**Rotary hole punch: product brief**

**Who and why**
- Home users, saddlers and shoe repairers who punch holes in belts, straps, card and gaskets.
- They want one hand tool that holds all the common hole sizes, with no hammer and no loose cutters.

**What it is**
- A hand-squeezed punch with a rotating set of cutters. The user picks a size by turning it, with no tools.

**Goals**
- Six round holes from 2.5 to 4.5 mm, in equal steps, to suit buckle tongues and eyelets.
- Each cutter clicks positively into line.
- Clean holes in leather up to 4 mm thick, which must slide in freely.
- Cutting edges must not be chipped or blunted by what they land on.
- Waste discs clear themselves.
- It opens by itself after each hole and can be held shut for storage.

**Targets**
- Largest hole in 4 mm leather: no more than 200 N of squeeze at the middle of the grip.
- Return force felt at the hand: no more than 10 N.
- Span over the open handles at mid-grip: no more than 100 mm.
- A 400 N squeeze at the grips leaves no permanent bend.
- Size held shut: within 280 x 100 x 30 mm, to fit a drawer or tool roll.
- Mass: no more than 450 g.

**Environment**
- Dry indoor use and storage, with damp hands. Light oiling is acceptable.

**Volume**
- 100,000 a year.

**Open**
- Processes and suppliers are for the design team to propose.

The designer's answer:

## What the squeeze has to do

A 4.5 mm hole has 14.1 mm of cutting edge. I allow 54 N per mm in 4 mm leather, so 760 N at the cutter; this needs testing. With 200 N at the hand, the tool must multiply force by at least 3.8.

The abuse case is 400 N at the grips with the cutter on its backing.

## Four links instead of two

The cutter works 47 mm ahead of the main pivot, and the turret reaches 78 mm ahead of it.

| Choice | Option | Result |
|---|---|---|
| Leverage | Plain pliers | 3.8 x 47 = 179 mm to mid-hand, plus 49 mm of grip behind and 78 mm in front: 306 mm, over the 280 limit |
| | **Two levers driven by two arms** | 250 mm long |
| Levers | Solid, 14 mm thick | About 130 x 15 x 14 mm, 214 g each: 430 g of the 450 g is gone |
| | **Folded sheet channels** | Light, and the turret fits between the walls |
| Waste | Side windows in the cutters | They weaken thin walls |
| | **Hollow axle** | Discs leave through the middle |
| Click | Ball and spring | No depth for them in a 2 mm cheek |
| | **Leaf spring outside the cheek** | Needs only a window and a screw |

At the cut, the hand acts 89 mm behind the arms' centre rivet and the tail rivets 24.7 mm behind it. The tails act 57.8 mm behind the main rivet. The gain is 89/24.7 x 57.8/47.4 = 4.4.

The centre rivet shifts 2.6 mm along the tool between latched and open. It joins only the two arms, so it floats and needs no slot.

## Levers that pass through each other

The turret lever is 14 mm wide. It crosses inside the anvil lever, which is 18.4 mm wide, with 0.2 mm of play a side. The anvil lever therefore has a back only at its jaw and tail. Its tail narrows to 14 mm, so both tails take the same rivet.

At 400 N the cutter carries 400 x 4.4 = 1,760 N. This bends the anvil lever's throat with 1,760 x 28 mm = 49 Nm. Two 2 mm walls, 15 mm deep, carry about 330 MPa. I estimate more than twice that at the throat's corner, so this lever is hardened to 42 HRC. The turret lever is tempered to 34 HRC because it carries a tapped hole.

## A turret that clears its own waste

Six tubes stand in a 28 mm hub with their tips at radius 27 mm. The tubes on either side of the working one end 27 x (1 - cos 60°) = 13.5 mm back from the work.

Each tube is pressed into a 6.5 mm socket and bears on a step where the hole narrows to 5.2 mm. At 1,760 N the step carries 1,760/12 mm² = 147 MPa. Discs push one another through the 5.2 mm hole into the axle's open 13 mm bore.

The axle is a hollow rivet. It turns with the hub and ties the cheeks together. The 2.9 mm tube runs on into it as a key, which keeps the waste holes in line.

## Sharp tubes on soft brass

The tubes are bevelled outside at 21° and hardened to about 53 HRC. The bevel is 1.5 mm long and ends at 0.63 mm of wall. The bore widens by 0.2 mm from 6 mm behind the edge, so discs run freely.

The anvil is brass, which dents before the edge does. It is 13 mm across. The tube lands 0.6 mm off its centre, which leaves 3.6 mm of brass outside the largest edge. A screw and sleeve clamp it to the jaw, and two flats stop it turning.

## Clicking and parking

The leaf's tip drops into radial V seats in the hub's face. Six seats 1.1 mm deep locate the tubes. Six more, 0.8 mm deep, lie halfway between them for storage.

When latched, the jaws close 2.7° past the cut, or about 2.3 mm at the anvil. The anvil then lies between two tubes and no edge rests on the brass. The price is that the user must turn the turret half a step before latching.

## Handles, spring and latch

The arms are identical 1.2 mm channels. One is turned over, and their walls interleave on the centre rivet. Each grip is wedged onto its arm until three barbs catch.

A 2.4 mm torsion spring on the main rivet spreads the tails. It gives about 56 Nmm per degree, with 22° of wind when latched and 12° when open. That is 1.2 and 0.7 Nm, or about 6 and 3 N at the hand. One rivet in the anvil lever stops the opening; another stops over-travel.

The latch is a wire loop hinged on the left grip. The spring keeps it taut.

## Pieces and how they are made

| Piece | Material | Process and what it asks |
|---|---|---|
| Anvil lever | C45, 2 mm, painted | Blank, press in two stages, pierce, harden; inside bends of 4 mm |
| Turret lever | C45, 2 mm, painted | Progressive die, harden; two straight bends |
| Handle arms (2) | C45, 1.2 mm, painted | Progressive die, harden to 42 HRC; one shape for both sides |
| Hub | 11SMnPb30, zinc | Turn, mill seats, drill and ream in an indexing jig |
| Hollow axle | S235, zinc | Turn, drill, flare at assembly; needs soft steel |
| Tubes (6) | C45, blackened | Turn, harden, grind; one shank size |
| Detent leaf | Spring steel, 0.8 mm | Progressive die; bend radius four thicknesses |
| Anvil | Brass C360 | Turn, tap, mill two flats |
| Anvil sleeve | C10C | Cold head and pierce; no undercut |
| Rivets (6) | 23MnB4 | Cold head, set at assembly; shoulders keep pivots free |
| Spring, latch | Spring steel | Wire former, stress relief |
| Grip cores, skins (2 each) | PP, TPE | Two-shot moulding; draft, and a long slide for the socket |

Bought parts are an ISO 7045 M4 x 5 screw for the leaf and an ISO 7380 M4 x 8 screw for the anvil.

## Order of assembly

1. Put the hub between the cheeks, push in the axle and flare it. A pin through an empty socket lines up the holes.
2. Press in the tubes, then screw on the leaf with thread lock.
3. Fit the anvil, sleeve and screw to the jaw.
4. Pass the turret lever through the anvil lever. With the levers spread by 22°, lay in the slack spring and set the main rivet.
5. Close the levers, which winds the spring, and set the two stop rivets.
6. Interleave the arms; set the centre and tail rivets.
7. Press on the grips, spring in the latch and oil the pivots.

## Check against the brief

| Target | Verdict |
|---|---|
| Six holes, 2.5 to 4.5 mm | Met: steps of 0.4 mm |
| Positive click | To be tested; a tube's seat every 60°, but the shallower parking seats between must not be mistaken for it |
| 4 mm leather slides in | Met: 6.0 mm on the tube's axis, 5.7 mm at the worst side of the edge |
| Clean holes, edges spared | To be tested; nothing but the brass limits the load on an edge |
| Waste clears itself | To be tested; the path is open throughout |
| 200 N squeeze | 760/4.4 + 5 N of spring = about 178 N, which leaves 22 N for friction at the pivots; cutting force and friction to be tested |
| Return force up to 10 N | Met by calculation: 3 to 6 N |
| Opens by itself | Not shown: at the cut the spring draws the cutter back with 1.1 Nm/47 mm = 23 N. If 4 mm leather grips a tube harder, the spring must be stiffer or a stripper added |
| Open span up to 100 mm | **Missed: 109 mm** |
| 400 N without set | To be tested; I expect the highest stress at the corner of the anvil lever's throat |
| 280 x 100 x 30 mm | Met: 250 x 91 x 23 mm |
| 450 g | Estimated 375 g, to be weighed |
| Held shut | Met, but only with the turret parked: the latch holds about 4 N of spring; the latch's grip in a drop is to be tested |
| Damp hands | Not shown: blackened pieces rely on oil, so rust on them is to be tested |
| 100,000 a year | Not shown: the tubes alone come to 600,000, and capacity to turn, harden and grind them must be worked out |

The span is 82 mm at the cut, and the 6 mm opening times the gain adds about 27 mm. Keeping to 100 mm by leverage alone would cut the gain to 3 and raise the squeeze to about 260 N. I keep the lighter squeeze, and small hands will find the tool wide as it is drawn. Before release, the handles and latch must be redrawn with each grip 6 mm nearer the middle at mid-grip: 109 - 2 x 6 = 97 mm. The gain stays, but the fingers lose 12 mm of room between the grips. The model doesn't have this yet. Turning each handle in by 3.9° about the centre rivet, with the tail rivets kept in place, would run the turret lever's tail about 1 mm into the left grip. Still to be worked out are the room for both tails inside the grips, and a latch about 17 mm shorter that clears the end of the left grip as it swings off.

Two thin places remain: the tube walls near the tip, and 0.75 mm of brass beside the anvil's thread. Before release, the 2.5 mm tube must be tried at 1,760 N and its tip thickened if it gives, and a tightening torque that the brass can bear must be worked out.

design.py (build123d, millimetres) builds the pieces and their assembly, and ends with product, the parts list, where each made piece names the folder of its shop programs. Its other words: bodies: what moves as one, the first standing still; joins: how the copies of a body hold; joints: a tree, each at 0 in the pose drawn; after: joints that move first; holds_by: the pair that keeps a setting, or hand, or load; stops: copies that meet at the end of a range; loops: pins that close a linkage; springs: their two ends; order: each copy with the way it comes from, and how far; show: about six seconds of the product at work; stands: false if it is held, hung or bolted down; bends: pressed aside as the other moves; in_place: wound, tied or threaded where it sits; yearly: how many are made in a year; spec: the ratings, loads, sizes and flows of such a product; turn: leaves its place by turning.

FILE: design.py
"""Revolving leather punch with a compound lever. It lies flat and latched; the main rivet is the origin in plan."""
from functools import cache
from itertools import accumulate, pairwise
from math import asin, atan2, copysign, degrees, dist, pi, radians, sqrt, tan

from build123d import *


MID = 11  # height of the middle plane, about which the pieces are drawn
PLAY = 0.2  # between walls, and on the diameter of a pivot

# Pivots and rivets, in plan
CENTRE = Vector(4.4, -32.5)
JAW_RIVET, SIDE_RIVET = Vector(-11, 15.5), Vector(14, -23)
HUB_AT, SCREW_AT = Vector(17, 51), Vector(13.8, 14.2)
MAIN_D, MAIN_TAIL, MAIN_HEAD = 7, 5.5, (12, 2.6)  # shoulder, tail, head (across, high)
PIN_D, PIN_TAIL, PIN_HEAD = 6, 5, (7.5, 1.6)  # shanks
CENTRE_D, CENTRE_TAIL = 5, 4
LOW_HEAD = (8.5, 1.3)  # of the tail rivets, under the grips
HEAD_RIM, SET_H, TAIL_PLAY = 0.4, 1.3, 0.15  # the spun-over ends
TAIL_POINT, SHOULDER_LEAD = 0.7, 0.2  # they lead a rivet through the stack

# Levers: hardened channels of one sheet, the turret lever inside the anvil lever
SHEET, BEND_R = 2, 4
NARROW = 14
WIDE = NARROW + 2 * (PLAY + SHEET)

# Anvil lever, drawn with its tail's back along y. Outlines are corners (x, y, radius)
ANVIL_LEAN = 22
ANVIL_LEVER = Rot(Z=ANVIL_LEAN)
TAIL_BACK, JOGGLE = 13.7, (-31, -46)  # the tail narrows to the turret lever's width
SEAT, SEAT_ANGLE = Vector(6.8, 47.2), -14  # the anvil's seat on the jaw's back
ON_SEAT = Pos(SEAT) * Rot(Z=SEAT_ANGLE)
JAW_BACK = [(ON_SEAT * Pos(x, y)).position for x, y in ((0, 11.7), (0, -20))]
# Only the jaw and the tail have a back; between them the blank is slotted. The slot's edges are cut square, not rolled
BACK_LINE = [(-20, 62, 0), *((p.X, p.Y, r) for p, r in zip(JAW_BACK, (6.3, 8))),
             (5, 22, 6), (17, 14, 12), (17, -14, 20), (TAIL_BACK, -24, 8), (TAIL_BACK, -75, 0), (-20, -75, 0)]
ANVIL_SIDE = [(10, 58.8, 0), (4.8, 58.2, 2.5), (1, 48.5, 30), (-7.6, 34.5, 40), (-11.8, 18, 50), (-12, -6, 50), (-7.5, -21, 30),
              (-2.4, -33, 25), (-1.5, -52, 6), (-9.5, -60.5, 6), (-3, -71.5, 6), (15, -56, 0), (15, -30, 0),
              (11.3, -23, 10), (10, 7.5, 8), (5, 14, 12), (3.8, 23, 0), (16, 30, 0), (16, 58.8, 0)]

# Turret lever, drawn with its fold along y. The side runs from the fold's one end round to the other
TURRET_LEVER = Rot(Z=-9)
TURRET_BACK, TURRET_FOLD, FOLD_NOTCH = -16.4, (-12, -71), 13
TURRET_SIDE = [(-9.6, -6, 6), (-18.5, 8.05, 1.2), (-7.5, 8.05, 6), (-1.6, 13.6, 10), (1.9, 22, 12), (2.4, 36.5, 15), (-14.5, 58.2, 15.1), (18.3, 74.9, 15.1),
               (26.4, 46.8, 6), (19.3, 33, 20), (18.4, 5, 40), (11.2, -10.3, 10), (15.6, -26.2, 2), (5.3, -22.5, 4), (1.8, -30, 40), (-2.4, -49, 8),
               (3.6, -60, 6), (-4, -71, 3)]

# Handles, drawn as the right one: the centre rivet is the origin
HANDLE_LEAN = 4.5
RIGHT = Pos(CENTRE) * Rot(Z=HANDLE_LEAN)
LEFT = Pos(CENTRE) * Rot(Y=180) * Rot(Z=HANDLE_LEAN)
TAIL_PIN = Vector(15.5, -27)
RIGHT_PIN, LEFT_PIN = ((side * Pos(TAIL_PIN)).position for side in (RIGHT, LEFT))
ARM_SHEET, ARM_R, ARM_BACK, ARM_FOLD = 1.2, 1.8, 24.7, (-23, -131)
ARM_SHIFT = (ARM_SHEET + PLAY) / 2  # each arm lies off the middle, so that their walls interleave
ARM_WIDTH = NARROW - 2 * (SHEET + PLAY + ARM_SHIFT)
ARM_TAPER = 1.2  # degrees between the arm's back and its edge, where the grip is wedged on
BARBS, BARB_H, BARB_L = (-96, -104, -112), 0.6, 4  # on the arm's edge, where they catch in the grip
ARM_EDGE = {y: 13.2 - (y - ARM_FOLD[1]) * tan(radians(ARM_TAPER)) for y in range(ARM_FOLD[1], 0)}
ARM_SIDE = [(20.3, -14, 3), (9, 0, 10), (2.4, 12, 2), (-8.7, -3.2, 2), (4.3, -35.2, 60), (ARM_EDGE[-63], -63, 20),
            *(c for y in BARBS for c in ((ARM_EDGE[y], y, 0), (ARM_EDGE[y] - BARB_H, y, 0.15), (ARM_EDGE[y - BARB_L], y - BARB_L, 0))),
            (ARM_EDGE[ARM_FOLD[1]], ARM_FOLD[1], 2)]

# Grips: rows of (y, inner x, outer x, half thickness, width of the rounded back)
GRIP_R, GRIP_BACK, CROWN = 8.6, 28.5, 2.2
SHAFT = GRIP_BACK, GRIP_R, GRIP_R
GRIP_FRONT = [(-9, 1.6, 32.3, 11, 7), (-20, 1.6, 32.5, 11, 7), (-25, 1.6, 32.9, 11, 7.5), (-28.5, 1.6, 34.2, 11, 9),
              (-31.5, 1.6, 36.5, 11, 11.5), (-34, 1.6, 39.6, 11, 15), (-36, 1.6, 41.7, 11, 17), (-38.3, 1.6, 42.4, 11, 18),
              (-40, 1.8, 41.6, 11, 17), (-41.5, 2.2, 39.5, 10.9, 15), (-43.5, 2.9, 36.7, 10.8, 12.5), (-46, 3.8, 33.2, 10.6, 10),
              (-49, 5, 30.5, 10.2, 9), (-52, 6.2, 29.4, 9.8, 8.8), (-57, 7.6, 28.8, 9.1, 8.7), (-62, 8.5, *SHAFT), (-65, 8.8, *SHAFT)]
GRIP_SHAFT = [GRIP_FRONT[-1], (-78, 9.7, *SHAFT), (-100, 9.9, *SHAFT), (-118, 9.9, *SHAFT), (-129, 10.3, *SHAFT)]
GRIP_END = [GRIP_SHAFT[-1], (-132, 10.6, *SHAFT), (-135, 11.2, 28.3, 8.3, 8.3), (-137.5, 12.2, 27.4, 7.7, 7.6), (-139.8, 13.6, 25, 6, 5.8),
            (-141.2, 15.3, 20.5, 3, 2.5)]
UNDER_SKIN = [(-34, 6, 32, 9.7, 8), (-42, 6, 31.8, 9.5, 8), (-46, 7, 30.8, 9.2, 7.6), (-50, 8, 28.3, 8.7, 7.4), (-56, 9, 27.5, 7.9, 7.3),
              (-64, 10.2, 27.2, 7.3, 7.3), (-128, 11.5, 27.2, 7.3, 7.3), (-134, 12.5, 26.6, 6.9, 7), (-137, 13.6, 24.5, 5, 5)]
MOUTH = [(45, -8.6, 0), (14, -14.1, 1), (3.9, -37.2, 0.5), (-2, -35.5, 0), (-2, 5, 0), (45, 5, 0)]
SKIN_EDGE = [(46, -37.3, 0), (31, -38, 22), (19.5, -46.5, 17), (16.9, -64, 60), (17.6, -134, 5), (8, -134, 0), (8, -146, 0), (46, -146, 0)]
ISLAND, ISLAND_W = ((22.6, -66.5), (21.5, -87.8)), 3.9
TREAD, TREAD_PITCH, TREAD_W, TREAD_H, TREAD_ARC, TREAD_COLUMNS = (-64, -128.5), 1.2, 0.7, 0.5, 23, 5
# The socket: rows of (y, inner x, outer x, half height, inner radius, outer radius)
GRIP_FIT, SLIDE_LEAN = 0.045, ARM_TAPER / 2  # a side; the mould's slide pulls out midway between the arm's back and edge
SOCKET = [(-8, 2.4, 30.8, 9, 2, 6.4), (-38, 4.4, 30.4, 8.7, 2, 6.2), (-44, 6.1, 29.5, 7.4, 1.5, 5.9), (-51, 8.1, 25.4, 6.4, 1, 4.4),
          *((y, ARM_EDGE[y] + GRIP_FIT, ARM_BACK - GRIP_FIT, z, 0.4, z - 1.9) for y, z in ((-66, 5.9), (ARM_FOLD[1], 5.2))), (-134, 14.5, 23.5, 4, 0.4, 2.5)]
GUARD_POCKET = [(-46, 32.1, 39.6, 6.9, 0.5, 5.6), (-37.5, 32.3, 39.2, 6.7, 0.5, 5.6), (-31, 32.4, 33.8, 4.8, 0.5, 0.8)]  # keys the skin
SOCKET_RIB = [(16, -45), (17.4, -45), (19.4, -134), (16, -134)]
BARB_POCKET, POCKET_FLOOR, POCKET_PLAY = 1.2, 5.1, 0.3  # slits in the grip's rear face
LUG = [(11.5, -116.5, 0), (8.5, -119.8, 3), (3.2, -121, 3.8), (3.6, -129.4, 4), (9.5, -129.4, 1.5), (12, -131.5, 0)]
LUG_W, LUG_HOLE, LUG_HOLE_D, LUG_MOUTH, DRAFT = 8.4, Vector(7.6, -125.5), 1.9, 0.7, 1.5

# Latch, drawn from its hinge along x. Its ends are sprung into the lug and hold it wherever it is swung; its legs pinch the right grip
LATCH_WIRE, LATCH_L, LATCH_ANGLE, LATCH_JOG, LATCH_R = 1.5, 57, -5.7, (26, 32), 3
LATCH_PINCH = 0.15  # a side
LATCH_NARROW, LATCH_WIDE, LATCH_GAP = 5.5, GRIP_R + LATCH_WIRE / 2 - LATCH_PINCH, 0.2  # halves
LATCH_AT = (LEFT * Pos(LUG_HOLE)).position

# Turret
HOLES = (2.5, 2.9, 3.3, 3.7, 4.1, 4.5)  # counter-clockwise; the first tube lies between the cheeks
CLICK = 360 / len(HOLES)
TURRET_ANGLE, INDEX = -79, CLICK / 2  # the first tube as it lies, parked for latching; the turn to the next click
TIP_R, HUB_EDGE = 27, 0.3
HUB_D, HUB_W = 28, NARROW - 2 * (SHEET + PLAY)  # between the cheeks
AXLE_BORE, AXLE_MOUTH, LIP_D, LIP_H = 13, 0.9, 17.4, 0.7  # the axle is a hollow rivet, which ties the cheeks together
HUB_BORE, AXLE_PLAY, LIP_Z = 16, 0.1, NARROW / 2 + PLAY
AXLE_D = HUB_BORE - AXLE_PLAY
SOCKET_D, SOCKET_R, SLUG_D, TUBE_FIT = 6.5, 9.7, 5.2, 0.03
KEY_TUBE, SPIGOT_D = HOLES[1], 5  # this tube runs on into the axle, and keeps the slug holes in line
SEAT_DEPTH, PARK_DEPTH, SEAT_FROM = 1.1, 0.8, 10.3  # the detent's V seats: one for each tube, and shallow ones between them for latching
TUBE_WALL, TUBE_NECK = 1.3, 1.5
BEVEL_L, EDGE_ANGLE, EDGE_LAND = 1.5, 21, 0.05  # a stout tip, with 0.6 of wall where the bevel ends
STEP = (SOCKET_D - SLUG_D) / 2 * tan(radians(31))  # the drill's cone, on which a tube bears
RELIEF, CUT_LAND = 0.2, 6  # the bore widens behind the edge, where the taper has wall to spare

# Detent leaf, drawn from the hub's centre with x through its tip
DETENT_ANGLE, DETENT_R, DETENT_W = -12, 12.4, 3.2
ON_DETENT = Pos(HUB_AT) * Rot(Z=DETENT_ANGLE)
WINDOW = (3.6, 4.2, 0.8)
LEAF_T, LEAF_R, LEAF_RISE, LEAF_KNEE = 0.8, 3.2, 8, -14.5
LEAF_LIFT, LEAF_ROOT = 3.5, -31  # flat when free, it is held so many degrees off the cheek by the hub, from this y beside the screw
LEAF_TIP = SHEET + PLAY + PARK_DEPTH - LEAF_T / 2  # below the cheek's face
LEAF = [(DETENT_R - DETENT_W / 2, 1, 0), (DETENT_R - DETENT_W / 2, -5, 1), (9.1, -6.9, 3), (3.9, -10.8, 2), (-1.6, -37.3, 2),
        (6.3, -47.4, 2), (9.9, -46.5, 2), (11.3, -28, 40), (9.2, -13.5, 8), (DETENT_R + DETENT_W / 2, -7.6, 3), (DETENT_R + DETENT_W / 2, 1, 0)]
COLLAR_H = 1.6  # a collar inside the cheek lengthens the screw's thread
M4, M4_PITCH, M4_CLEAR, SCREW_L, SCREW_HEAD = 4, 0.7, 4.3, 5, (8, 3.1)  # ISO 7045 M4

# Anvil: a screw draws its tapped stem into a sleeve behind the jaw; two flats keep it from turning
ANVIL_D, ANVIL_H, ANVIL_EDGE = 13, 4, 0.2
STEM_D, STEM_FLATS, STEM_L, STEM_CHAMFER, STEM_SLOT = 6.5, 5.5, 7, 0.3, 7  # the last is the length of its hole in the jaw
TAP_DRILL, TAP_DEPTH, DRILL_DEPTH = 3.3, 7.2, 8.4
SLEEVE_D, SLEEVE_L, SLEEVE_EDGE = 9, 7, 0.7
SLEEVE_FLOOR = 1.6
BUTTON_L, BUTTON_HEAD, BUTTON_KEY = 8, (7.6, 2.2), (2.5, 1.3)  # ISO 7380 M4

# Return spring on the main rivet: each leg lies along the back of a lever's channel
SPRING_WIRE, SPRING_R, SPRING_PITCH, SPRING_COILS, SPRING_LEG = 2.4, 5.4, 2.5, 2, 35
SPRING_PRELOAD = 22  # degrees, as latched

# Strokes, in degrees: three between the handles, then two of the latch
SHUT, CUT, OPEN, LATCH_OFF, LATCH_UP = -1.5, 6.3, 24.5, -110, 25


def outline(corners):
    """A flat face through corners (x, y, radius)."""
    with BuildSketch() as sketch:
        Polygon(*[c[:2] for c in corners], align=None)
        for x, y, r in corners:
            if r:
                fillet(sketch.vertices().sort_by_distance((x, y, 0))[0], r)
    face = sketch.face()
    return face if face.normal_at().Z > 0 else -face


def within(frame, point):
    """A point of the plan, in a piece's own frame."""
    return (frame.inverse() * Pos(point)).position


def turned(profile):
    """A solid about z through corners (r, z) or (r, z, radius)."""
    with BuildPart() as part:
        with BuildSketch(Plane.XZ):
            add(outline([(*p, 0)[:3] for p in profile]))
        revolve()
    return part.part


def side_wall(side, back, fold, radius):
    """The corners of a channel's wall, closed along the line where the bend begins."""
    knee = back - copysign(radius, back)
    return [(knee, fold[0], 0), *side, (knee, fold[1], 0)]


def half_channel(wall, holes, windows, t, r, width, notch=0):
    """The upper half of a folded channel: web, bend and wall. Holes are (centre, diameter); the fold may begin in a V notch."""
    (knee, top, _), (_, end, _) = wall[0], wall[-1]
    way, flat = copysign(1, knee), width / 2 - r - t

    def across(turn, y0, y1, extra=0):
        return Pos(knee, 0, flat) * Rot(Y=-way * turn) * Pos(way * (r + t / 2), (y0 + y1) / 2) * Face.make_rect(t + extra, y1 - y0)

    with BuildSketch() as plate:
        add(outline(wall))
        for window in windows:
            add(outline(window), mode=Mode.SUBTRACT)
        for at, d in holes:
            with Locations(at):
                Circle(d / 2, mode=Mode.SUBTRACT)
    with BuildPart() as half:
        revolve(across(0, end, top), Axis((knee, 0, flat), (0, -way, 0)), 90)
        if notch:
            loft([across(90 * k, top - notch * (1 - k), top + notch, 1) for k in (-0.1, 0.2, 0.5, 0.8, 1.1)], mode=Mode.SUBTRACT)
        extrude(across(0, end, top - notch), flat, dir=(0, 0, -1))
        extrude(Pos(Z=flat + r) * plate.face(), t)
    return half.part


def rivet_holes(at, d, tail):
    """The holes of a shoulder rivet, in the front wall and in the rear one."""
    return (at, d + PLAY), (at, tail + TAIL_PLAY)


CORNERS = (-1, -1), (1, -1), (1, 1), (-1, 1)
ANVIL_HOLES = [rivet_holes(Vector(), MAIN_D, MAIN_TAIL),
               *(rivet_holes(within(ANVIL_LEVER, at), PIN_D, PIN_TAIL) for at in (JAW_RIVET, SIDE_RIVET, RIGHT_PIN))]
STEM_HOLE = [((ON_SEAT * Pos(-SHEET / 2, 0)).position.Y + y * STEM_SLOT / 2, z * (STEM_FLATS + PLAY) / 2, SHEET) for y, z in CORNERS]  # (y, z, radius)
TURRET_WALL = side_wall(TURRET_SIDE, TURRET_BACK, TURRET_FOLD, BEND_R + SHEET)
TURRET_HOLES = [(Vector(), MAIN_D + PLAY), (within(TURRET_LEVER, HUB_AT), AXLE_D + PLAY)]
TURRET_FRONT, TURRET_REAR = ([*TURRET_HOLES, hole] for hole in rivet_holes(within(TURRET_LEVER, LEFT_PIN), PIN_D, PIN_TAIL))
TURRET_TAP = within(TURRET_LEVER, SCREW_AT)
TURRET_WINDOW = [(*tuple(within(TURRET_LEVER, (ON_DETENT * Pos(DETENT_R + x * WINDOW[0] / 2, y * WINDOW[1] / 2)).position))[:2], WINDOW[2])
                 for x, y in CORNERS]
ARM_WALL = side_wall(ARM_SIDE, ARM_BACK, ARM_FOLD, ARM_R + ARM_SHEET)
ARM_HOLES = [(Vector(), CENTRE_D + PLAY), (TAIL_PIN, PIN_D + PLAY)]


def anvil_lever_form(inset):
    """The solid that the anvil lever's outside (inset 0) or inside (inset SHEET) lies on."""
    wide, narrow = WIDE / 2 - inset, NARROW / 2 - inset
    plan = [(65, wide, 0), (JOGGLE[0], wide, 25 - inset), (JOGGLE[1], narrow, 25 + inset), (-80, narrow, 0)]
    with BuildPart() as form:
        with BuildSketch():
            add(outline(BACK_LINE))
            offset(amount=-inset, kind=Kind.INTERSECTION)
        extrude(amount=WIDE, both=True)
        with BuildSketch(Plane.YZ):
            add(outline(plan + [(y, -z, r) for y, z, r in plan[::-1]]))
        extrude(amount=40, both=True, mode=Mode.INTERSECT)
        back = [e for e in form.edges() if abs(e.center().Z) > 1 and max(v.X for v in e.vertices()) > 0 and e.center().Y > -72]
        fillet(back, BEND_R + SHEET - inset)
    return form.part


def make_anvil_lever():
    with BuildPart() as lever:
        add(anvil_lever_form(0))
        add(anvil_lever_form(SHEET), mode=Mode.SUBTRACT)
        extrude(outline(ANVIL_SIDE), WIDE, both=True, mode=Mode.INTERSECT)
        for pair in ANVIL_HOLES:
            for (at, d), way in zip(pair, (1, -1)):
                with Locations(at + (0, 0, way * WIDE / 2)):
                    Cylinder(d / 2, WIDE, mode=Mode.SUBTRACT)
        extrude(Plane.YZ * outline(STEM_HOLE), 20, both=True, mode=Mode.SUBTRACT)
    return lever.part


def make_turret_lever():
    fold = SHEET, BEND_R, NARROW, FOLD_NOTCH
    with BuildPart() as lever:
        add(half_channel(TURRET_WALL, [*TURRET_FRONT, (TURRET_TAP, M4)], [TURRET_WINDOW], *fold))
        with BuildSketch(Plane.XY.offset(NARROW / 2 - SHEET)), Locations(TURRET_TAP):
            Circle((M4 + SHEET) / 2)
            Circle(M4 / 2, mode=Mode.SUBTRACT)
        extrude(amount=-COLLAR_H)
        mirror(half_channel(TURRET_WALL, TURRET_REAR, [], *fold), Plane.XY)
    return lever.part


def make_handle_arm():
    with BuildPart() as arm:
        add(half_channel(ARM_WALL, ARM_HOLES, [], ARM_SHEET, ARM_R, ARM_WIDTH))
        mirror(about=Plane.XY)
    return arm.part


def flowing(rows, count):
    """A smooth body through grip rows, resampled at even steps on curves that never overshoot them."""
    steps = [dist(a[:3], b[:3]) for a, b in pairwise(rows)]
    rates = [[(v - u) / h for u, v in zip(a, b)] for (a, b), h in zip(pairwise(rows), steps)]
    slopes = [rates[0], *([2 * p * q / (p + q) if p * q > 0 else 0 for p, q in zip(a, b)] for a, b in pairwise(rates)), rates[-1]]
    starts, sections = [0, *accumulate(steps)], []
    for i in range(count + 1):
        s = starts[-1] * i / count
        k = sum(s >= start for start in starts[1:-1])
        t, h = (s - starts[k]) / steps[k], steps[k]
        y, x0, x1, z, back = [(1 + 2 * t) * (1 - t) ** 2 * a + t * t * (3 - 2 * t) * b + t * (1 - t) * h * ((1 - t) * p - t * q)
                              for a, b, p, q in zip(rows[k], rows[k + 1], slopes[k], slopes[k + 1])]
        outer, inner = (Edge.make_bezier((x, y, z * way), (x + 2 * w * way, y, z * way), (x + 2 * w * way, y, -z * way), (x, y, -z * way),
                                         weights=[3, 1, 1, 3]) for x, w, way in ((x1 - back, back, 1), (x0 + CROWN, CROWN, -1)))
        sections.append(Wire([outer, Edge.make_line(outer @ 1, inner @ 0), inner, Edge.make_line(inner @ 1, outer @ 0)]))
    return Solid.make_loft(sections)


@cache
def grip_body():
    with BuildPart() as body:
        add([flowing(GRIP_FRONT, 40), flowing(GRIP_SHAFT, 6), flowing(GRIP_END, 12)])
    return body.part


def cored(rows):
    """A room through socket rows."""
    with BuildPart() as room:
        for y, x0, x1, z, r0, r1 in rows:
            with BuildSketch(Plane.XZ.offset(-y)):
                add(outline([(x0, -z, r0), (x1, -z, r1), (x1, z, r1), (x0, z, r0)]))
        loft(ruled=True)
    return room.part


@cache
def skin_zone():
    """The room that the second shot may fill: behind the skin's edge, less the core and its islands."""
    lean = tan(radians(DRAFT))
    with BuildPart() as zone:
        extrude(outline(SKIN_EDGE), 13, dir=(-lean, lean, 1))
        with BuildSketch():
            SlotArc(Edge.make_line(*ISLAND), ISLAND_W + 0.4)
        extrude(amount=14, taper=DRAFT, mode=Mode.SUBTRACT)
        mirror(about=Plane.XY)
        add(flowing(UNDER_SKIN, 30), mode=Mode.SUBTRACT)
        add(cored(GUARD_POCKET))
    return zone.part


@cache
def socket():
    """The room for the arm and the lever's tail, with a rib that grips each wall of the arm."""
    with BuildPart() as room:
        add(cored(SOCKET))
        for way in (1, -1):
            with BuildSketch(Plane.XY.offset(way * (ARM_WIDTH / 2 - GRIP_FIT) - ARM_SHIFT)):
                Polygon(*SOCKET_RIB[::-1], align=None)
            extrude(amount=8, dir=(0, 0, way), mode=Mode.SUBTRACT)
        extrude(outline(MOUTH), 13, both=True)
    return room.part


def barb_pockets(rear):
    """The slits beside the socket, open toward the rear (+1 or -1 along z)."""
    with BuildPart() as slits:
        with BuildSketch(Plane.XY.offset(-rear * POCKET_FLOOR)):
            with Locations([(ARM_EDGE[y], y - BARB_L / 2) for y in BARBS]):
                RectangleRounded(2 * BARB_POCKET, BARB_L + 2 * POCKET_PLAY, 0.3)
        extrude(amount=rear * (POCKET_FLOOR + GRIP_R + 1), taper=-0.6)
        with BuildSketch():
            Polygon(*[(ARM_EDGE[y] + x, y) for x, y in ((0.2, -66), (0.2, ARM_FOLD[1]), (5, ARM_FOLD[1]), (5, -66))], align=None)
        extrude(amount=12, both=True, mode=Mode.SUBTRACT)
    return slits.part

def lug():
    with BuildPart() as eye:
        extrude(outline(LUG), LUG_W / 2)
        draft(eye.faces().filter_by(Axis.Z, reverse=True).filter_by(lambda f: f.center().X < 11), Plane.XY, DRAFT)
        fillet(eye.edges().group_by(Axis.Z)[-1].filter_by(lambda e: e.center().X < 11), 0.8)
        with Locations(LUG_HOLE + (0, 0, LUG_W / 2)):
            CounterSinkHole(LUG_HOLE_D / 2, LUG_HOLE_D / 2 + LUG_MOUTH, counter_sink_angle=90)
        mirror(about=Plane.XY)
    return eye.part


def make_grip_core(with_lug=False):
    with BuildPart() as core:
        add(grip_body())
        add(skin_zone(), mode=Mode.SUBTRACT)
        if with_lug:
            add(lug())
        add(socket(), mode=Mode.SUBTRACT)
        add(barb_pockets(1 if with_lug else -1), mode=Mode.SUBTRACT)
    return core.part


def tread():
    """Short ribs round the grip's back, in staggered columns."""
    with BuildPart() as rib:
        with BuildSketch(Plane.XY.rotated((0, TREAD_ARC / 2 - 1.5, 0))):
            with Locations((GRIP_R, 0)):
                Rectangle(2 * TREAD_H, TREAD_W)
        revolve(axis=Axis((0, 0, 0), (0, -1, 0)), revolution_arc=TREAD_ARC - 3)
    rows, side = int((TREAD[0] - TREAD[1]) / TREAD_PITCH), TREAD_COLUMNS // 2
    return [Pos(GRIP_BACK - GRIP_R, TREAD[0] - (row + column % 2 / 2) * TREAD_PITCH) * Rot(Y=column * TREAD_ARC) * rib.solid()
            for column in range(-side, side + 1) for row in range(abs(column), rows + 1 - abs(column))]


def make_grip_skin():
    with BuildPart() as skin:
        add(grip_body())
        add(skin_zone(), mode=Mode.INTERSECT)
        add(tread())
    return skin.part


def latch_path():
    leg = [(0, LATCH_GAP), (0, LATCH_NARROW), (LATCH_JOG[0], LATCH_NARROW), (LATCH_JOG[1], LATCH_WIDE), (LATCH_L - LATCH_WIDE, LATCH_WIDE)]
    with BuildLine(Plane.XZ) as path:
        for way in (1, -1):
            FilletPolyline([(x, z * way) for x, z in leg], radius=LATCH_R)
        ThreePointArc(leg[-1], (LATCH_L, 0), (leg[-1][0], -LATCH_WIDE))
    return path.wire()


def make_latch():
    with BuildPart() as latch:
        path = latch_path()
        with BuildSketch(Plane(path @ 0, z_dir=path % 0)):
            Circle(LATCH_WIRE / 2)
        sweep(path=path)
    return latch.part


SEATS = [(DETENT_ANGLE - TURRET_ANGLE - INDEX, SEAT_DEPTH), (DETENT_ANGLE - TURRET_ANGLE, PARK_DEPTH)]  # angle from a tube, depth
RADIAL = [Rot(Z=k * CLICK) for k in range(len(HOLES))]
LIP = [(AXLE_D / 2, LIP_Z), (LIP_D / 2, LIP_Z), (LIP_D / 2, LIP_Z + LIP_H)]


def ring(bore, mouth, outside):
    """A ring with chamfered ends; its outside is corners (r, z) from the rear end to the front."""
    (r0, rear), *steps, (r1, front) = outside
    return turned([(bore / 2, rear + mouth), (bore / 2 + mouth, rear), (r0 - HUB_EDGE, rear), (r0, rear + HUB_EDGE), *steps,
                   (r1, front - HUB_EDGE), (r1 - HUB_EDGE, front), (bore / 2 + mouth, front), (bore / 2, front - mouth)])


def make_axle(tail=None):
    """Its head lies on the front cheek, and its tail is flared to the same shape on the rear one. It turns with the hub."""
    with BuildPart() as axle:
        add(ring(AXLE_BORE, AXLE_MOUTH, (tail or [(r, -z) for r, z in LIP[::-1]]) + LIP))
        with Locations([turn * Pos(X=AXLE_D / 2) * Rot(Y=90) for turn in RADIAL]):
            Cylinder(SLUG_D / 2, AXLE_D / 2, mode=Mode.SUBTRACT)
    return axle.part


def detent_seat(depth):
    with BuildPart() as seat:
        with BuildSketch(Plane.XY.offset(HUB_W / 2)):
            SlotArc(Edge.make_line((SEAT_FROM, 0), (HUB_D, 0)), 2 * depth)
        extrude(amount=0.02 - depth, taper=45)
    return seat.part


HUB_RIM = [(HUB_D / 2, -HUB_W / 2), (HUB_D / 2, HUB_W / 2)]


def make_hub():
    bore = turned([(0, HUB_BORE / 4), (SLUG_D / 2, HUB_BORE / 4), (SLUG_D / 2, SOCKET_R), (SOCKET_D / 2, SOCKET_R + STEP), (SOCKET_D / 2, HUB_D), (0, HUB_D)])
    with BuildPart() as hub:
        add(ring(HUB_BORE, HUB_EDGE, HUB_RIM))
        add([turn * Rot(Y=90) * bore for turn in RADIAL], mode=Mode.SUBTRACT)
        for angle, depth in SEATS:
            add([turn * Rot(Z=angle) * detent_seat(depth) for turn in RADIAL], mode=Mode.SUBTRACT)
    return hub.part


def tube_outside(hole):
    """From the inner end to the cutting edge; the shank's cone bears in the hub at z = 0."""
    length, shank, edge = TIP_R - SOCKET_R, HUB_D / 2 - SOCKET_R, hole / 2 + EDGE_LAND
    neck, tip = min(hole / 2 + TUBE_WALL, SOCKET_D / 2 - 0.1), AXLE_BORE / 2 - SOCKET_R
    end = [(SPIGOT_D / 2 - HUB_EDGE, tip), (SPIGOT_D / 2, tip + HUB_EDGE), (SPIGOT_D / 2, 0)] if hole == KEY_TUBE else [(SLUG_D / 2, 0)]
    return [*end, ((SOCKET_D + TUBE_FIT) / 2, STEP), ((SOCKET_D + TUBE_FIT) / 2, shank), (neck, shank + TUBE_NECK),
            (edge + BEVEL_L * tan(radians(EDGE_ANGLE)), length - BEVEL_L), (edge, length)]


def make_tube(hole):
    length, wide, outside = TIP_R - SOCKET_R, (hole + RELIEF) / 2, tube_outside(hole)
    cone = RELIEF / 2 * tan(radians(20))  # of the drill
    return turned(outside + [(hole / 2, length), (hole / 2, length - CUT_LAND), (wide, length - CUT_LAND - cone), (wide, outside[0][1])])


def leaf_line():
    """The middle of the strip, seen from its side: it rises from the screw, and its tip is bent down into a seat of the hub."""
    knee = LEAF_T / 2 + (LEAF_KNEE - LEAF_ROOT) * tan(radians(LEAF_LIFT))
    return FilletPolyline((-50, LEAF_T / 2), (LEAF_ROOT, LEAF_T / 2), (LEAF_KNEE, knee), (0, knee - LEAF_KNEE * tan(radians(LEAF_RISE))), (0, -LEAF_TIP),
                          radius=LEAF_R + LEAF_T / 2)


def make_detent_leaf():
    line = leaf_line()
    with BuildPart() as leaf:
        with BuildSketch(Plane.YZ):
            trace(line, LEAF_T)
        extrude(amount=20, both=True)
        extrude(outline(LEAF), 5, both=True, mode=Mode.INTERSECT)
        with Locations(within(ON_DETENT, SCREW_AT)):
            Hole(M4_CLEAR / 2)
    return leaf.part


def make_leaf_screw():
    d, high = SCREW_HEAD
    with BuildPart() as screw:
        add(turned([(0, -SCREW_L), (M4 / 2 - 0.45, -SCREW_L), (M4 / 2, 0.45 - SCREW_L), (M4 / 2, 0), (d / 2, 0), (d / 2, 2.2, 1), (2, high, 6), (0, high)]))
        for turn in (0, 90):  # cross recess
            with BuildSketch(Plane.XZ.rotated((0, 0, turn))):
                Polygon((-0.6, 0.7), (0.6, 0.7), (2.4, high), (-2.4, high), align=None)
            extrude(amount=0.5, both=True, mode=Mode.SUBTRACT)
    return screw.part


def make_anvil():
    floor = DRILL_DEPTH - STEM_L
    with BuildPart() as anvil:
        add(turned([(0, ANVIL_H), (ANVIL_D / 2 - ANVIL_EDGE, ANVIL_H), (ANVIL_D / 2, ANVIL_H - ANVIL_EDGE), (ANVIL_D / 2, 0), (STEM_D / 2, 0),
                    (STEM_D / 2, STEM_CHAMFER - STEM_L), (STEM_D / 2 - STEM_CHAMFER, -STEM_L), (M4 / 2, -STEM_L), (M4 / 2, TAP_DEPTH - STEM_L),
                    (TAP_DRILL / 2, TAP_DEPTH - STEM_L), (TAP_DRILL / 2, floor), (0, floor + TAP_DRILL / 2 * tan(radians(20)))]))
        with BuildSketch(), GridLocations(STEM_FLATS + STEM_D, 0, 2, 1):
            Rectangle(STEM_D, STEM_D)
        extrude(amount=-STEM_L, mode=Mode.SUBTRACT)
    return anvil.part


SLEEVE = [(0, SLEEVE_L - SLEEVE_FLOOR), ((STEM_D + PLAY) / 2, SLEEVE_L - SLEEVE_FLOOR), ((STEM_D + PLAY) / 2, 0), (SLEEVE_D / 2 - SLEEVE_EDGE, 0),
          (SLEEVE_D / 2, SLEEVE_EDGE), (SLEEVE_D / 2, SLEEVE_L - SLEEVE_EDGE), (SLEEVE_D / 2 - SLEEVE_EDGE, SLEEVE_L), (0, SLEEVE_L)]


def make_anvil_sleeve():
    with BuildPart() as sleeve:
        add(turned(SLEEVE))
        Hole(M4_CLEAR / 2)
    return sleeve.part


def make_anvil_screw():
    (d, high), (key, deep) = BUTTON_HEAD, BUTTON_KEY
    with BuildPart() as screw:
        add(turned([(0, -BUTTON_L), (M4 / 2 - 0.45, -BUTTON_L), (M4 / 2, 0.45 - BUTTON_L), (M4 / 2, 0), (d / 2, 0), (d / 2, 0.35), (3, 1.65, 3), (1.55, high), (0, high)]))
        with BuildSketch(Plane.XY.offset(high)):
            RegularPolygon(key / 2, 6, major_radius=False)
        extrude(amount=-deep, mode=Mode.SUBTRACT)
    return screw.part


RIVETS = {  # shoulder, tail, head, grip, wall that the tail passes
    "Main rivet": (MAIN_D, MAIN_TAIL, MAIN_HEAD, WIDE, SHEET), "Spacer rivet": (PIN_D, PIN_TAIL, PIN_HEAD, WIDE, SHEET),
    "Tail rivet": (PIN_D, PIN_TAIL, LOW_HEAD, NARROW, SHEET), "Centre rivet": (CENTRE_D, CENTRE_TAIL, PIN_HEAD, HUB_W, 0)}


def dome(d, high):
    with BuildPart() as head:
        with BuildSketch(Plane.XZ):
            with BuildLine():
                Polyline((0, high), (0, 0), (d / 2, 0), (d / 2, HEAD_RIM))
                TangentArc((0, high), (d / 2, HEAD_RIM), tangent=(1, 0))
            make_face()
        revolve()
    return head.part


def make_rivet(name, blank=False):
    """The head bears on z = 0. The blank has a pointed tail of the set head's volume."""
    d, tail, head, grip, wall = RIVETS[name]
    spun = dome(tail + 2.5, SET_H)
    down = Align.CENTER, Align.CENTER, Align.MAX
    with BuildPart() as rivet:
        add(dome(*head))
        Cylinder(d / 2, grip - wall, align=down)
        chamfer(rivet.edges().sort_by(Axis.Z)[0], SHOULDER_LEAD)
        Cylinder(tail / 2, grip + blank * (spun.volume / (pi * tail**2 / 4) + 2 * TAIL_POINT**2 / tail), align=down)
        if blank:
            chamfer(rivet.edges().sort_by(Axis.Z)[0], TAIL_POINT)
        else:
            add(Pos(Z=-grip) * Rot(X=180) * spun)
    return rivet.part


def spring_shape():
    """The heading of the first leg toward the coil, its length, the angle wound, and the second leg's length."""
    off_flat = (SPRING_COILS + 0.37) * SPRING_PITCH / 2 - (NARROW / 2 - SHEET - BEND_R)
    tips = [(ANVIL_LEVER * Pos(TAIL_BACK - SHEET - SPRING_WIRE / 2, -SPRING_LEG)).position,
            (TURRET_LEVER * Pos(TURRET_WALL[0][0] - sqrt((BEND_R - SPRING_WIRE / 2) ** 2 - off_flat**2), -SPRING_LEG)).position]
    first, second = (degrees(atan2(tip.Y, tip.X) + way * asin(SPRING_R / tip.length)) % 360 for tip, way in zip(tips, (-1, 1)))
    legs = [sqrt(tip.length**2 - SPRING_R**2) for tip in tips]
    return first - 180, legs[0], 360 * SPRING_COILS + second - first + 180, legs[1]


def spring_path():
    heading, first, wound, second = spring_shape()
    high = SPRING_PITCH * wound / 360
    coil = Pos(Z=-high / 2) * Rot(Z=heading - 90) * Edge.make_helix(SPRING_PITCH, high, SPRING_R)
    ways = [Vector(1, 0).rotate(Axis.Z, angle) for angle in (heading, heading + wound)]
    return [Edge.make_line(coil @ 0 - ways[0] * first, coil @ 0), coil, Edge.make_line(coil @ 1, coil @ 1 + ways[1] * second)]


def make_return_spring():
    path = spring_path()
    with BuildPart() as spring:
        with BuildSketch(Plane(path[0] @ 0, z_dir=path[0] % 0)):
            Circle(SPRING_WIRE / 2)
        sweep(path=Wire(path), is_frenet=False)
    return spring.part


UP = Pos(Z=MID)
ON_HUB = UP * Pos(HUB_AT) * Rot(Z=TURRET_ANGLE)
ON_ANVIL = UP * ANVIL_LEVER * ON_SEAT * Rot(Y=90)

if __name__ == "__main__":
    arm, skin = make_handle_arm(), make_grip_skin()
    spacer_rivet, tail_rivet = make_rivet("Spacer rivet"), make_rivet("Tail rivet")
    tubes = [ON_HUB * turn * Pos(X=SOCKET_R) * Rot(Y=90) * make_tube(hole) for turn, hole in zip(RADIAL, HOLES)]
    assembly = Compound(children=[
        UP * ANVIL_LEVER * make_anvil_lever(),  # Anvil lever-1
        UP * TURRET_LEVER * make_turret_lever(),  # Turret lever-1
        UP * RIGHT * Pos(Z=-ARM_SHIFT) * arm,  # Handle arm-1
        UP * LEFT * Pos(Z=-ARM_SHIFT) * arm,  # Handle arm-2
        UP * RIGHT * make_grip_core(),  # Right grip core-1
        UP * LEFT * make_grip_core(with_lug=True),  # Left grip core-1
        UP * RIGHT * skin,  # Grip skin-1
        UP * LEFT * skin,  # Grip skin-2
        UP * Pos(LATCH_AT) * Rot(Z=LATCH_ANGLE) * make_latch(),  # Latch-1
        ON_HUB * make_hub(),  # Hub-1
        ON_HUB * make_axle(),  # Hollow axle-1
        tubes[0],  # Punch tube 2.5-1
        tubes[1],  # Punch tube 2.9-1
        tubes[2],  # Punch tube 3.3-1
        tubes[3],  # Punch tube 3.7-1
        tubes[4],  # Punch tube 4.1-1
        tubes[5],  # Punch tube 4.5-1
        UP * ON_DETENT * Pos(Z=NARROW / 2) * make_detent_leaf(),  # Detent leaf-1
        UP * Pos(SCREW_AT) * Pos(Z=NARROW / 2 + LEAF_T) * make_leaf_screw(),  # Leaf screw-1
        ON_ANVIL * make_anvil(),  # Anvil-1
        ON_ANVIL * Pos(Z=-SHEET) * Rot(X=180) * make_anvil_sleeve(),  # Anvil sleeve-1
        ON_ANVIL * Pos(Z=-SHEET - SLEEVE_L) * Rot(X=180) * make_anvil_screw(),  # Anvil screw-1
        UP * Pos(Z=WIDE / 2) * make_rivet("Main rivet"),  # Main rivet-1
        *[UP * Pos(at) * Pos(Z=WIDE / 2) * spacer_rivet for at in (JAW_RIVET, SIDE_RIVET)],  # Spacer rivet
        *[UP * Pos(at) * Pos(Z=NARROW / 2) * tail_rivet for at in (RIGHT_PIN, LEFT_PIN)],  # Tail rivet
        UP * Pos(CENTRE) * Pos(Z=HUB_W / 2) * make_rivet("Centre rivet"),  # Centre rivet-1
        UP * make_return_spring(),  # Return spring-1
    ])


def at(point, z=0):
    """A point of the plan, z above the middle plane."""
    return [point.X, point.Y, MID + point.Z + z]


def heading(angle):
    return list(Vector(1, 0).rotate(Axis.Z, angle))


def made(name, material, finish, **more):
    return {name: {"folder": name.lower().replace(" ", "_").replace(".", "_"), "material": material, "finish": finish, **more}}


Z = [0, 0, 1]
TUBES = [f"Punch tube {hole}-1" for hole in HOLES]
product = {
    "name": "Revolving leather punch with compound lever",
    "yearly": 100000,
    "pieces": {
        **made("Anvil lever", "steel C45", "black paint"),
        **made("Turret lever", "steel C45", "black paint"),
        **made("Handle arm", "steel C45", "black paint"),
        **made("Right grip core", "PP", "#e8403c plastic"),
        **made("Left grip core", "PP", "#e8403c plastic"),
        **made("Grip skin", "TPE", "black rubber"),
        **made("Latch", "spring steel", "blackened steel", flexible=True),
        **made("Hub", "free-cutting steel 11SMnPb30", "zinc steel"),
        **made("Hollow axle", "mild steel S235", "zinc steel", set=True),
        **{k: v for hole in HOLES for k, v in made(f"Punch tube {hole}", "steel C45", "blackened steel").items()},
        **made("Detent leaf", "spring steel", "blackened steel", flexible=True),
        "Leaf screw": {"bought": f"ISO7045 M{M4}x{SCREW_L}", "finish": "blackened steel"},  # it goes in with thread lock
        **made("Anvil", "brass C360", "brass", threads=[{"male": False, "d": M4, "pitch": M4_PITCH, "from": [0, 0, -STEM_L], "to": [0, 0, TAP_DEPTH - STEM_L]}]),
        **made("Anvil sleeve", "cold-heading steel C10C", "blackened steel"),
        "Anvil screw": {"bought": f"ISO7380 M{M4}x{BUTTON_L}", "finish": "blackened steel"},
        **{k: v for name in RIVETS for k, v in made(name, "bolt steel 23MnB4", "blackened steel", set=True).items()},
        **made("Return spring", "spring steel", "blackened steel"),
    },
    "bodies": {
        "anvil lever": ["Anvil lever-1"],
        "turret lever": ["Turret lever-1", "Detent leaf-1", "Leaf screw-1", "Tail rivet-2"],
        "right handle": ["Handle arm-1", "Right grip core-1", "Grip skin-1", "Centre rivet-1"],
        "left handle": ["Handle arm-2", "Left grip core-1", "Grip skin-2"],
        "turret": ["Hub-1", "Hollow axle-1", *TUBES],
        "latch": ["Latch-1"],
    },
    "joins": [
        *[[copy, "Hub-1", "press"] for copy in TUBES],
        *[[rivet, "Anvil lever-1", "stake"] for rivet in ("Main rivet-1", "Spacer rivet-1", "Spacer rivet-2", "Tail rivet-1")],  # on the rear wall
        ["Tail rivet-2", "Turret lever-1", "stake"],
        ["Centre rivet-1", "Handle arm-1", "stake"],  # spun over on its own shoulder, so that it clamps neither arm
        ["Right grip core-1", "Handle arm-1", "snap"], ["Left grip core-1", "Handle arm-2", "snap"],  # wedged on until the barbs catch
        ["Grip skin-1", "Right grip core-1", "overmould"], ["Grip skin-2", "Left grip core-1", "overmould"],
    ],
    "joints": [
        {"name": "right tail", "type": "hinge", "on": "anvil lever", "moves": "right handle", "at": at(RIGHT_PIN), "axis": Z},
        # The range holds with the turret parked in a shallow seat, as it is for latching; on a click the tube meets the anvil at CUT
        {"name": "handles", "type": "hinge", "on": "right handle", "moves": "left handle", "at": at(CENTRE), "axis": [0, 0, -1],
         "range": [SHUT, OPEN], "after": {"latch": LATCH_OFF}},
        {"name": "jaw", "type": "hinge", "on": "anvil lever", "moves": "turret lever", "at": at(Vector()), "axis": [0, 0, -1]},
        {"name": "turret", "type": "hinge", "on": "turret lever", "moves": "turret", "at": at(HUB_AT), "axis": Z,
         "after": {"latch": LATCH_OFF, "handles": OPEN}, "holds_by": ["Detent leaf-1", "Hub-1"]},
        {"name": "latch", "type": "hinge", "on": "left handle", "moves": "latch", "at": at(LATCH_AT), "axis": Z,
         "range": [LATCH_OFF, LATCH_UP], "after": {"handles": SHUT}, "holds_by": ["Latch-1", "Grip skin-1"]},
    ],
    "loops": [{"between": ["left handle", "turret lever"], "at": at(LEFT_PIN), "axis": Z}],
    "stops": [{"joint": "handles", "at": SHUT, "between": ["Turret lever-1", "Spacer rivet-2"]},
              {"joint": "handles", "at": OPEN, "between": ["Turret lever-1", "Spacer rivet-1"]}],
    "springs": [{"copy": "Return spring-1", "from": ["anvil lever", at(spring_path()[0] @ 0)], "to": ["turret lever", at(spring_path()[2] @ 1)]}],
    "bends": [["Detent leaf-1", "Hub-1"], ["Latch-1", "Right grip core-1"], ["Latch-1", "Grip skin-1"]],
    "order": [
        {"group": "head", "steps": [
            {"put": ["Turret lever-1"]},
            {"put": ["Hub-1"], "from": heading(80), "travel": 40},
            {"put": ["Hollow axle-1"], "from": Z, "travel": 20},  # a pin through an empty socket lines up its holes until the key tube is in
            *[{"put": [tube], "from": heading(TURRET_ANGLE + k * CLICK), "travel": 10} for k, tube in enumerate(TUBES)],
            {"put": ["Detent leaf-1"], "from": Z, "travel": 10},
            {"put": ["Leaf screw-1"], "from": Z, "travel": 10}]},
        {"group": "arms", "steps": [
            {"put": ["Handle arm-1"]},
            {"put": ["Handle arm-2"], "from": [-1, 0, 0], "travel": 30},
            {"put": ["Centre rivet-1"], "from": Z, "travel": 20}]},
        # Each skin is moulded in place on its core
        {"group": "right grip", "steps": [{"put": ["Right grip core-1"]}, {"put": ["Grip skin-1"], "from": [1, 0, 0], "travel": 30}]},
        {"group": "left grip", "steps": [{"put": ["Left grip core-1"]}, {"put": ["Grip skin-2"], "from": [-1, 0, 0], "travel": 30}]},
        {"put": ["Anvil lever-1"]},
        {"put": ["Anvil-1"], "from": heading(ANVIL_LEAN + SEAT_ANGLE), "travel": 12},
        *[{"put": [copy], "from": heading(ANVIL_LEAN + SEAT_ANGLE + 180), "travel": 12} for copy in ("Anvil sleeve-1", "Anvil screw-1")],
        {"put": ["@head"], "turn": {"at": at(Vector()), "axis": Z, "angle": -25}, "path": [[8.5, 0, 0], [4, 5, 0], [1.5, 11, 0], [60, 70, 0]]},
        # The spring and the main rivet go in with the levers spread by SPRING_PRELOAD, where the spring is slack.
        # Closing the levers then winds it, and the jaw rivet goes in as their stop
        {"put": ["Return spring-1"], "from": [0, -1, 0], "travel": 90},
        {"put": ["Main rivet-1"], "from": Z, "travel": 25},
        {"put": ["Spacer rivet-1", "Spacer rivet-2"], "from": Z, "travel": 25},
        {"put": ["@arms"], "from": [0, -1, 0], "travel": 60},
        {"put": ["Tail rivet-1", "Tail rivet-2"], "from": Z, "travel": 25},
        {"put": ["@right grip"], "from": heading(HANDLE_LEAN - 90 + SLIDE_LEAN), "travel": 125},
        {"put": ["@left grip"], "from": heading(-HANDLE_LEAN - 90 - SLIDE_LEAN), "travel": 125},
        {"put": ["Latch-1"], "in_place": "opened"},
    ],
    "stands": False,
    "spec": {"size": [90, 250, None], "work": [{"drive": "handles", "by": "hand", "out": "jaw", "travel": 10.7, "newtons": 760 * 47}],
             "loads": [{"joint": "handles", "newtons": 400}]},

    "show": [
        {"move": {"handles": SHUT}, "seconds": 0.3}, {"move": {"latch": LATCH_OFF}, "seconds": 0.7},
        {"move": {"handles": OPEN}, "seconds": 0.8}, {"move": {"turret": INDEX}, "seconds": 0.5},
        {"move": {"handles": CUT}, "seconds": 0.8}, {"move": {"handles": OPEN}, "seconds": 0.6},
        {"move": {"turret": INDEX + 2 * CLICK}, "seconds": 1}, {"move": {"handles": CUT}, "seconds": 0.8},
        {"move": {"handles": OPEN}, "seconds": 0.6},
    ],
}
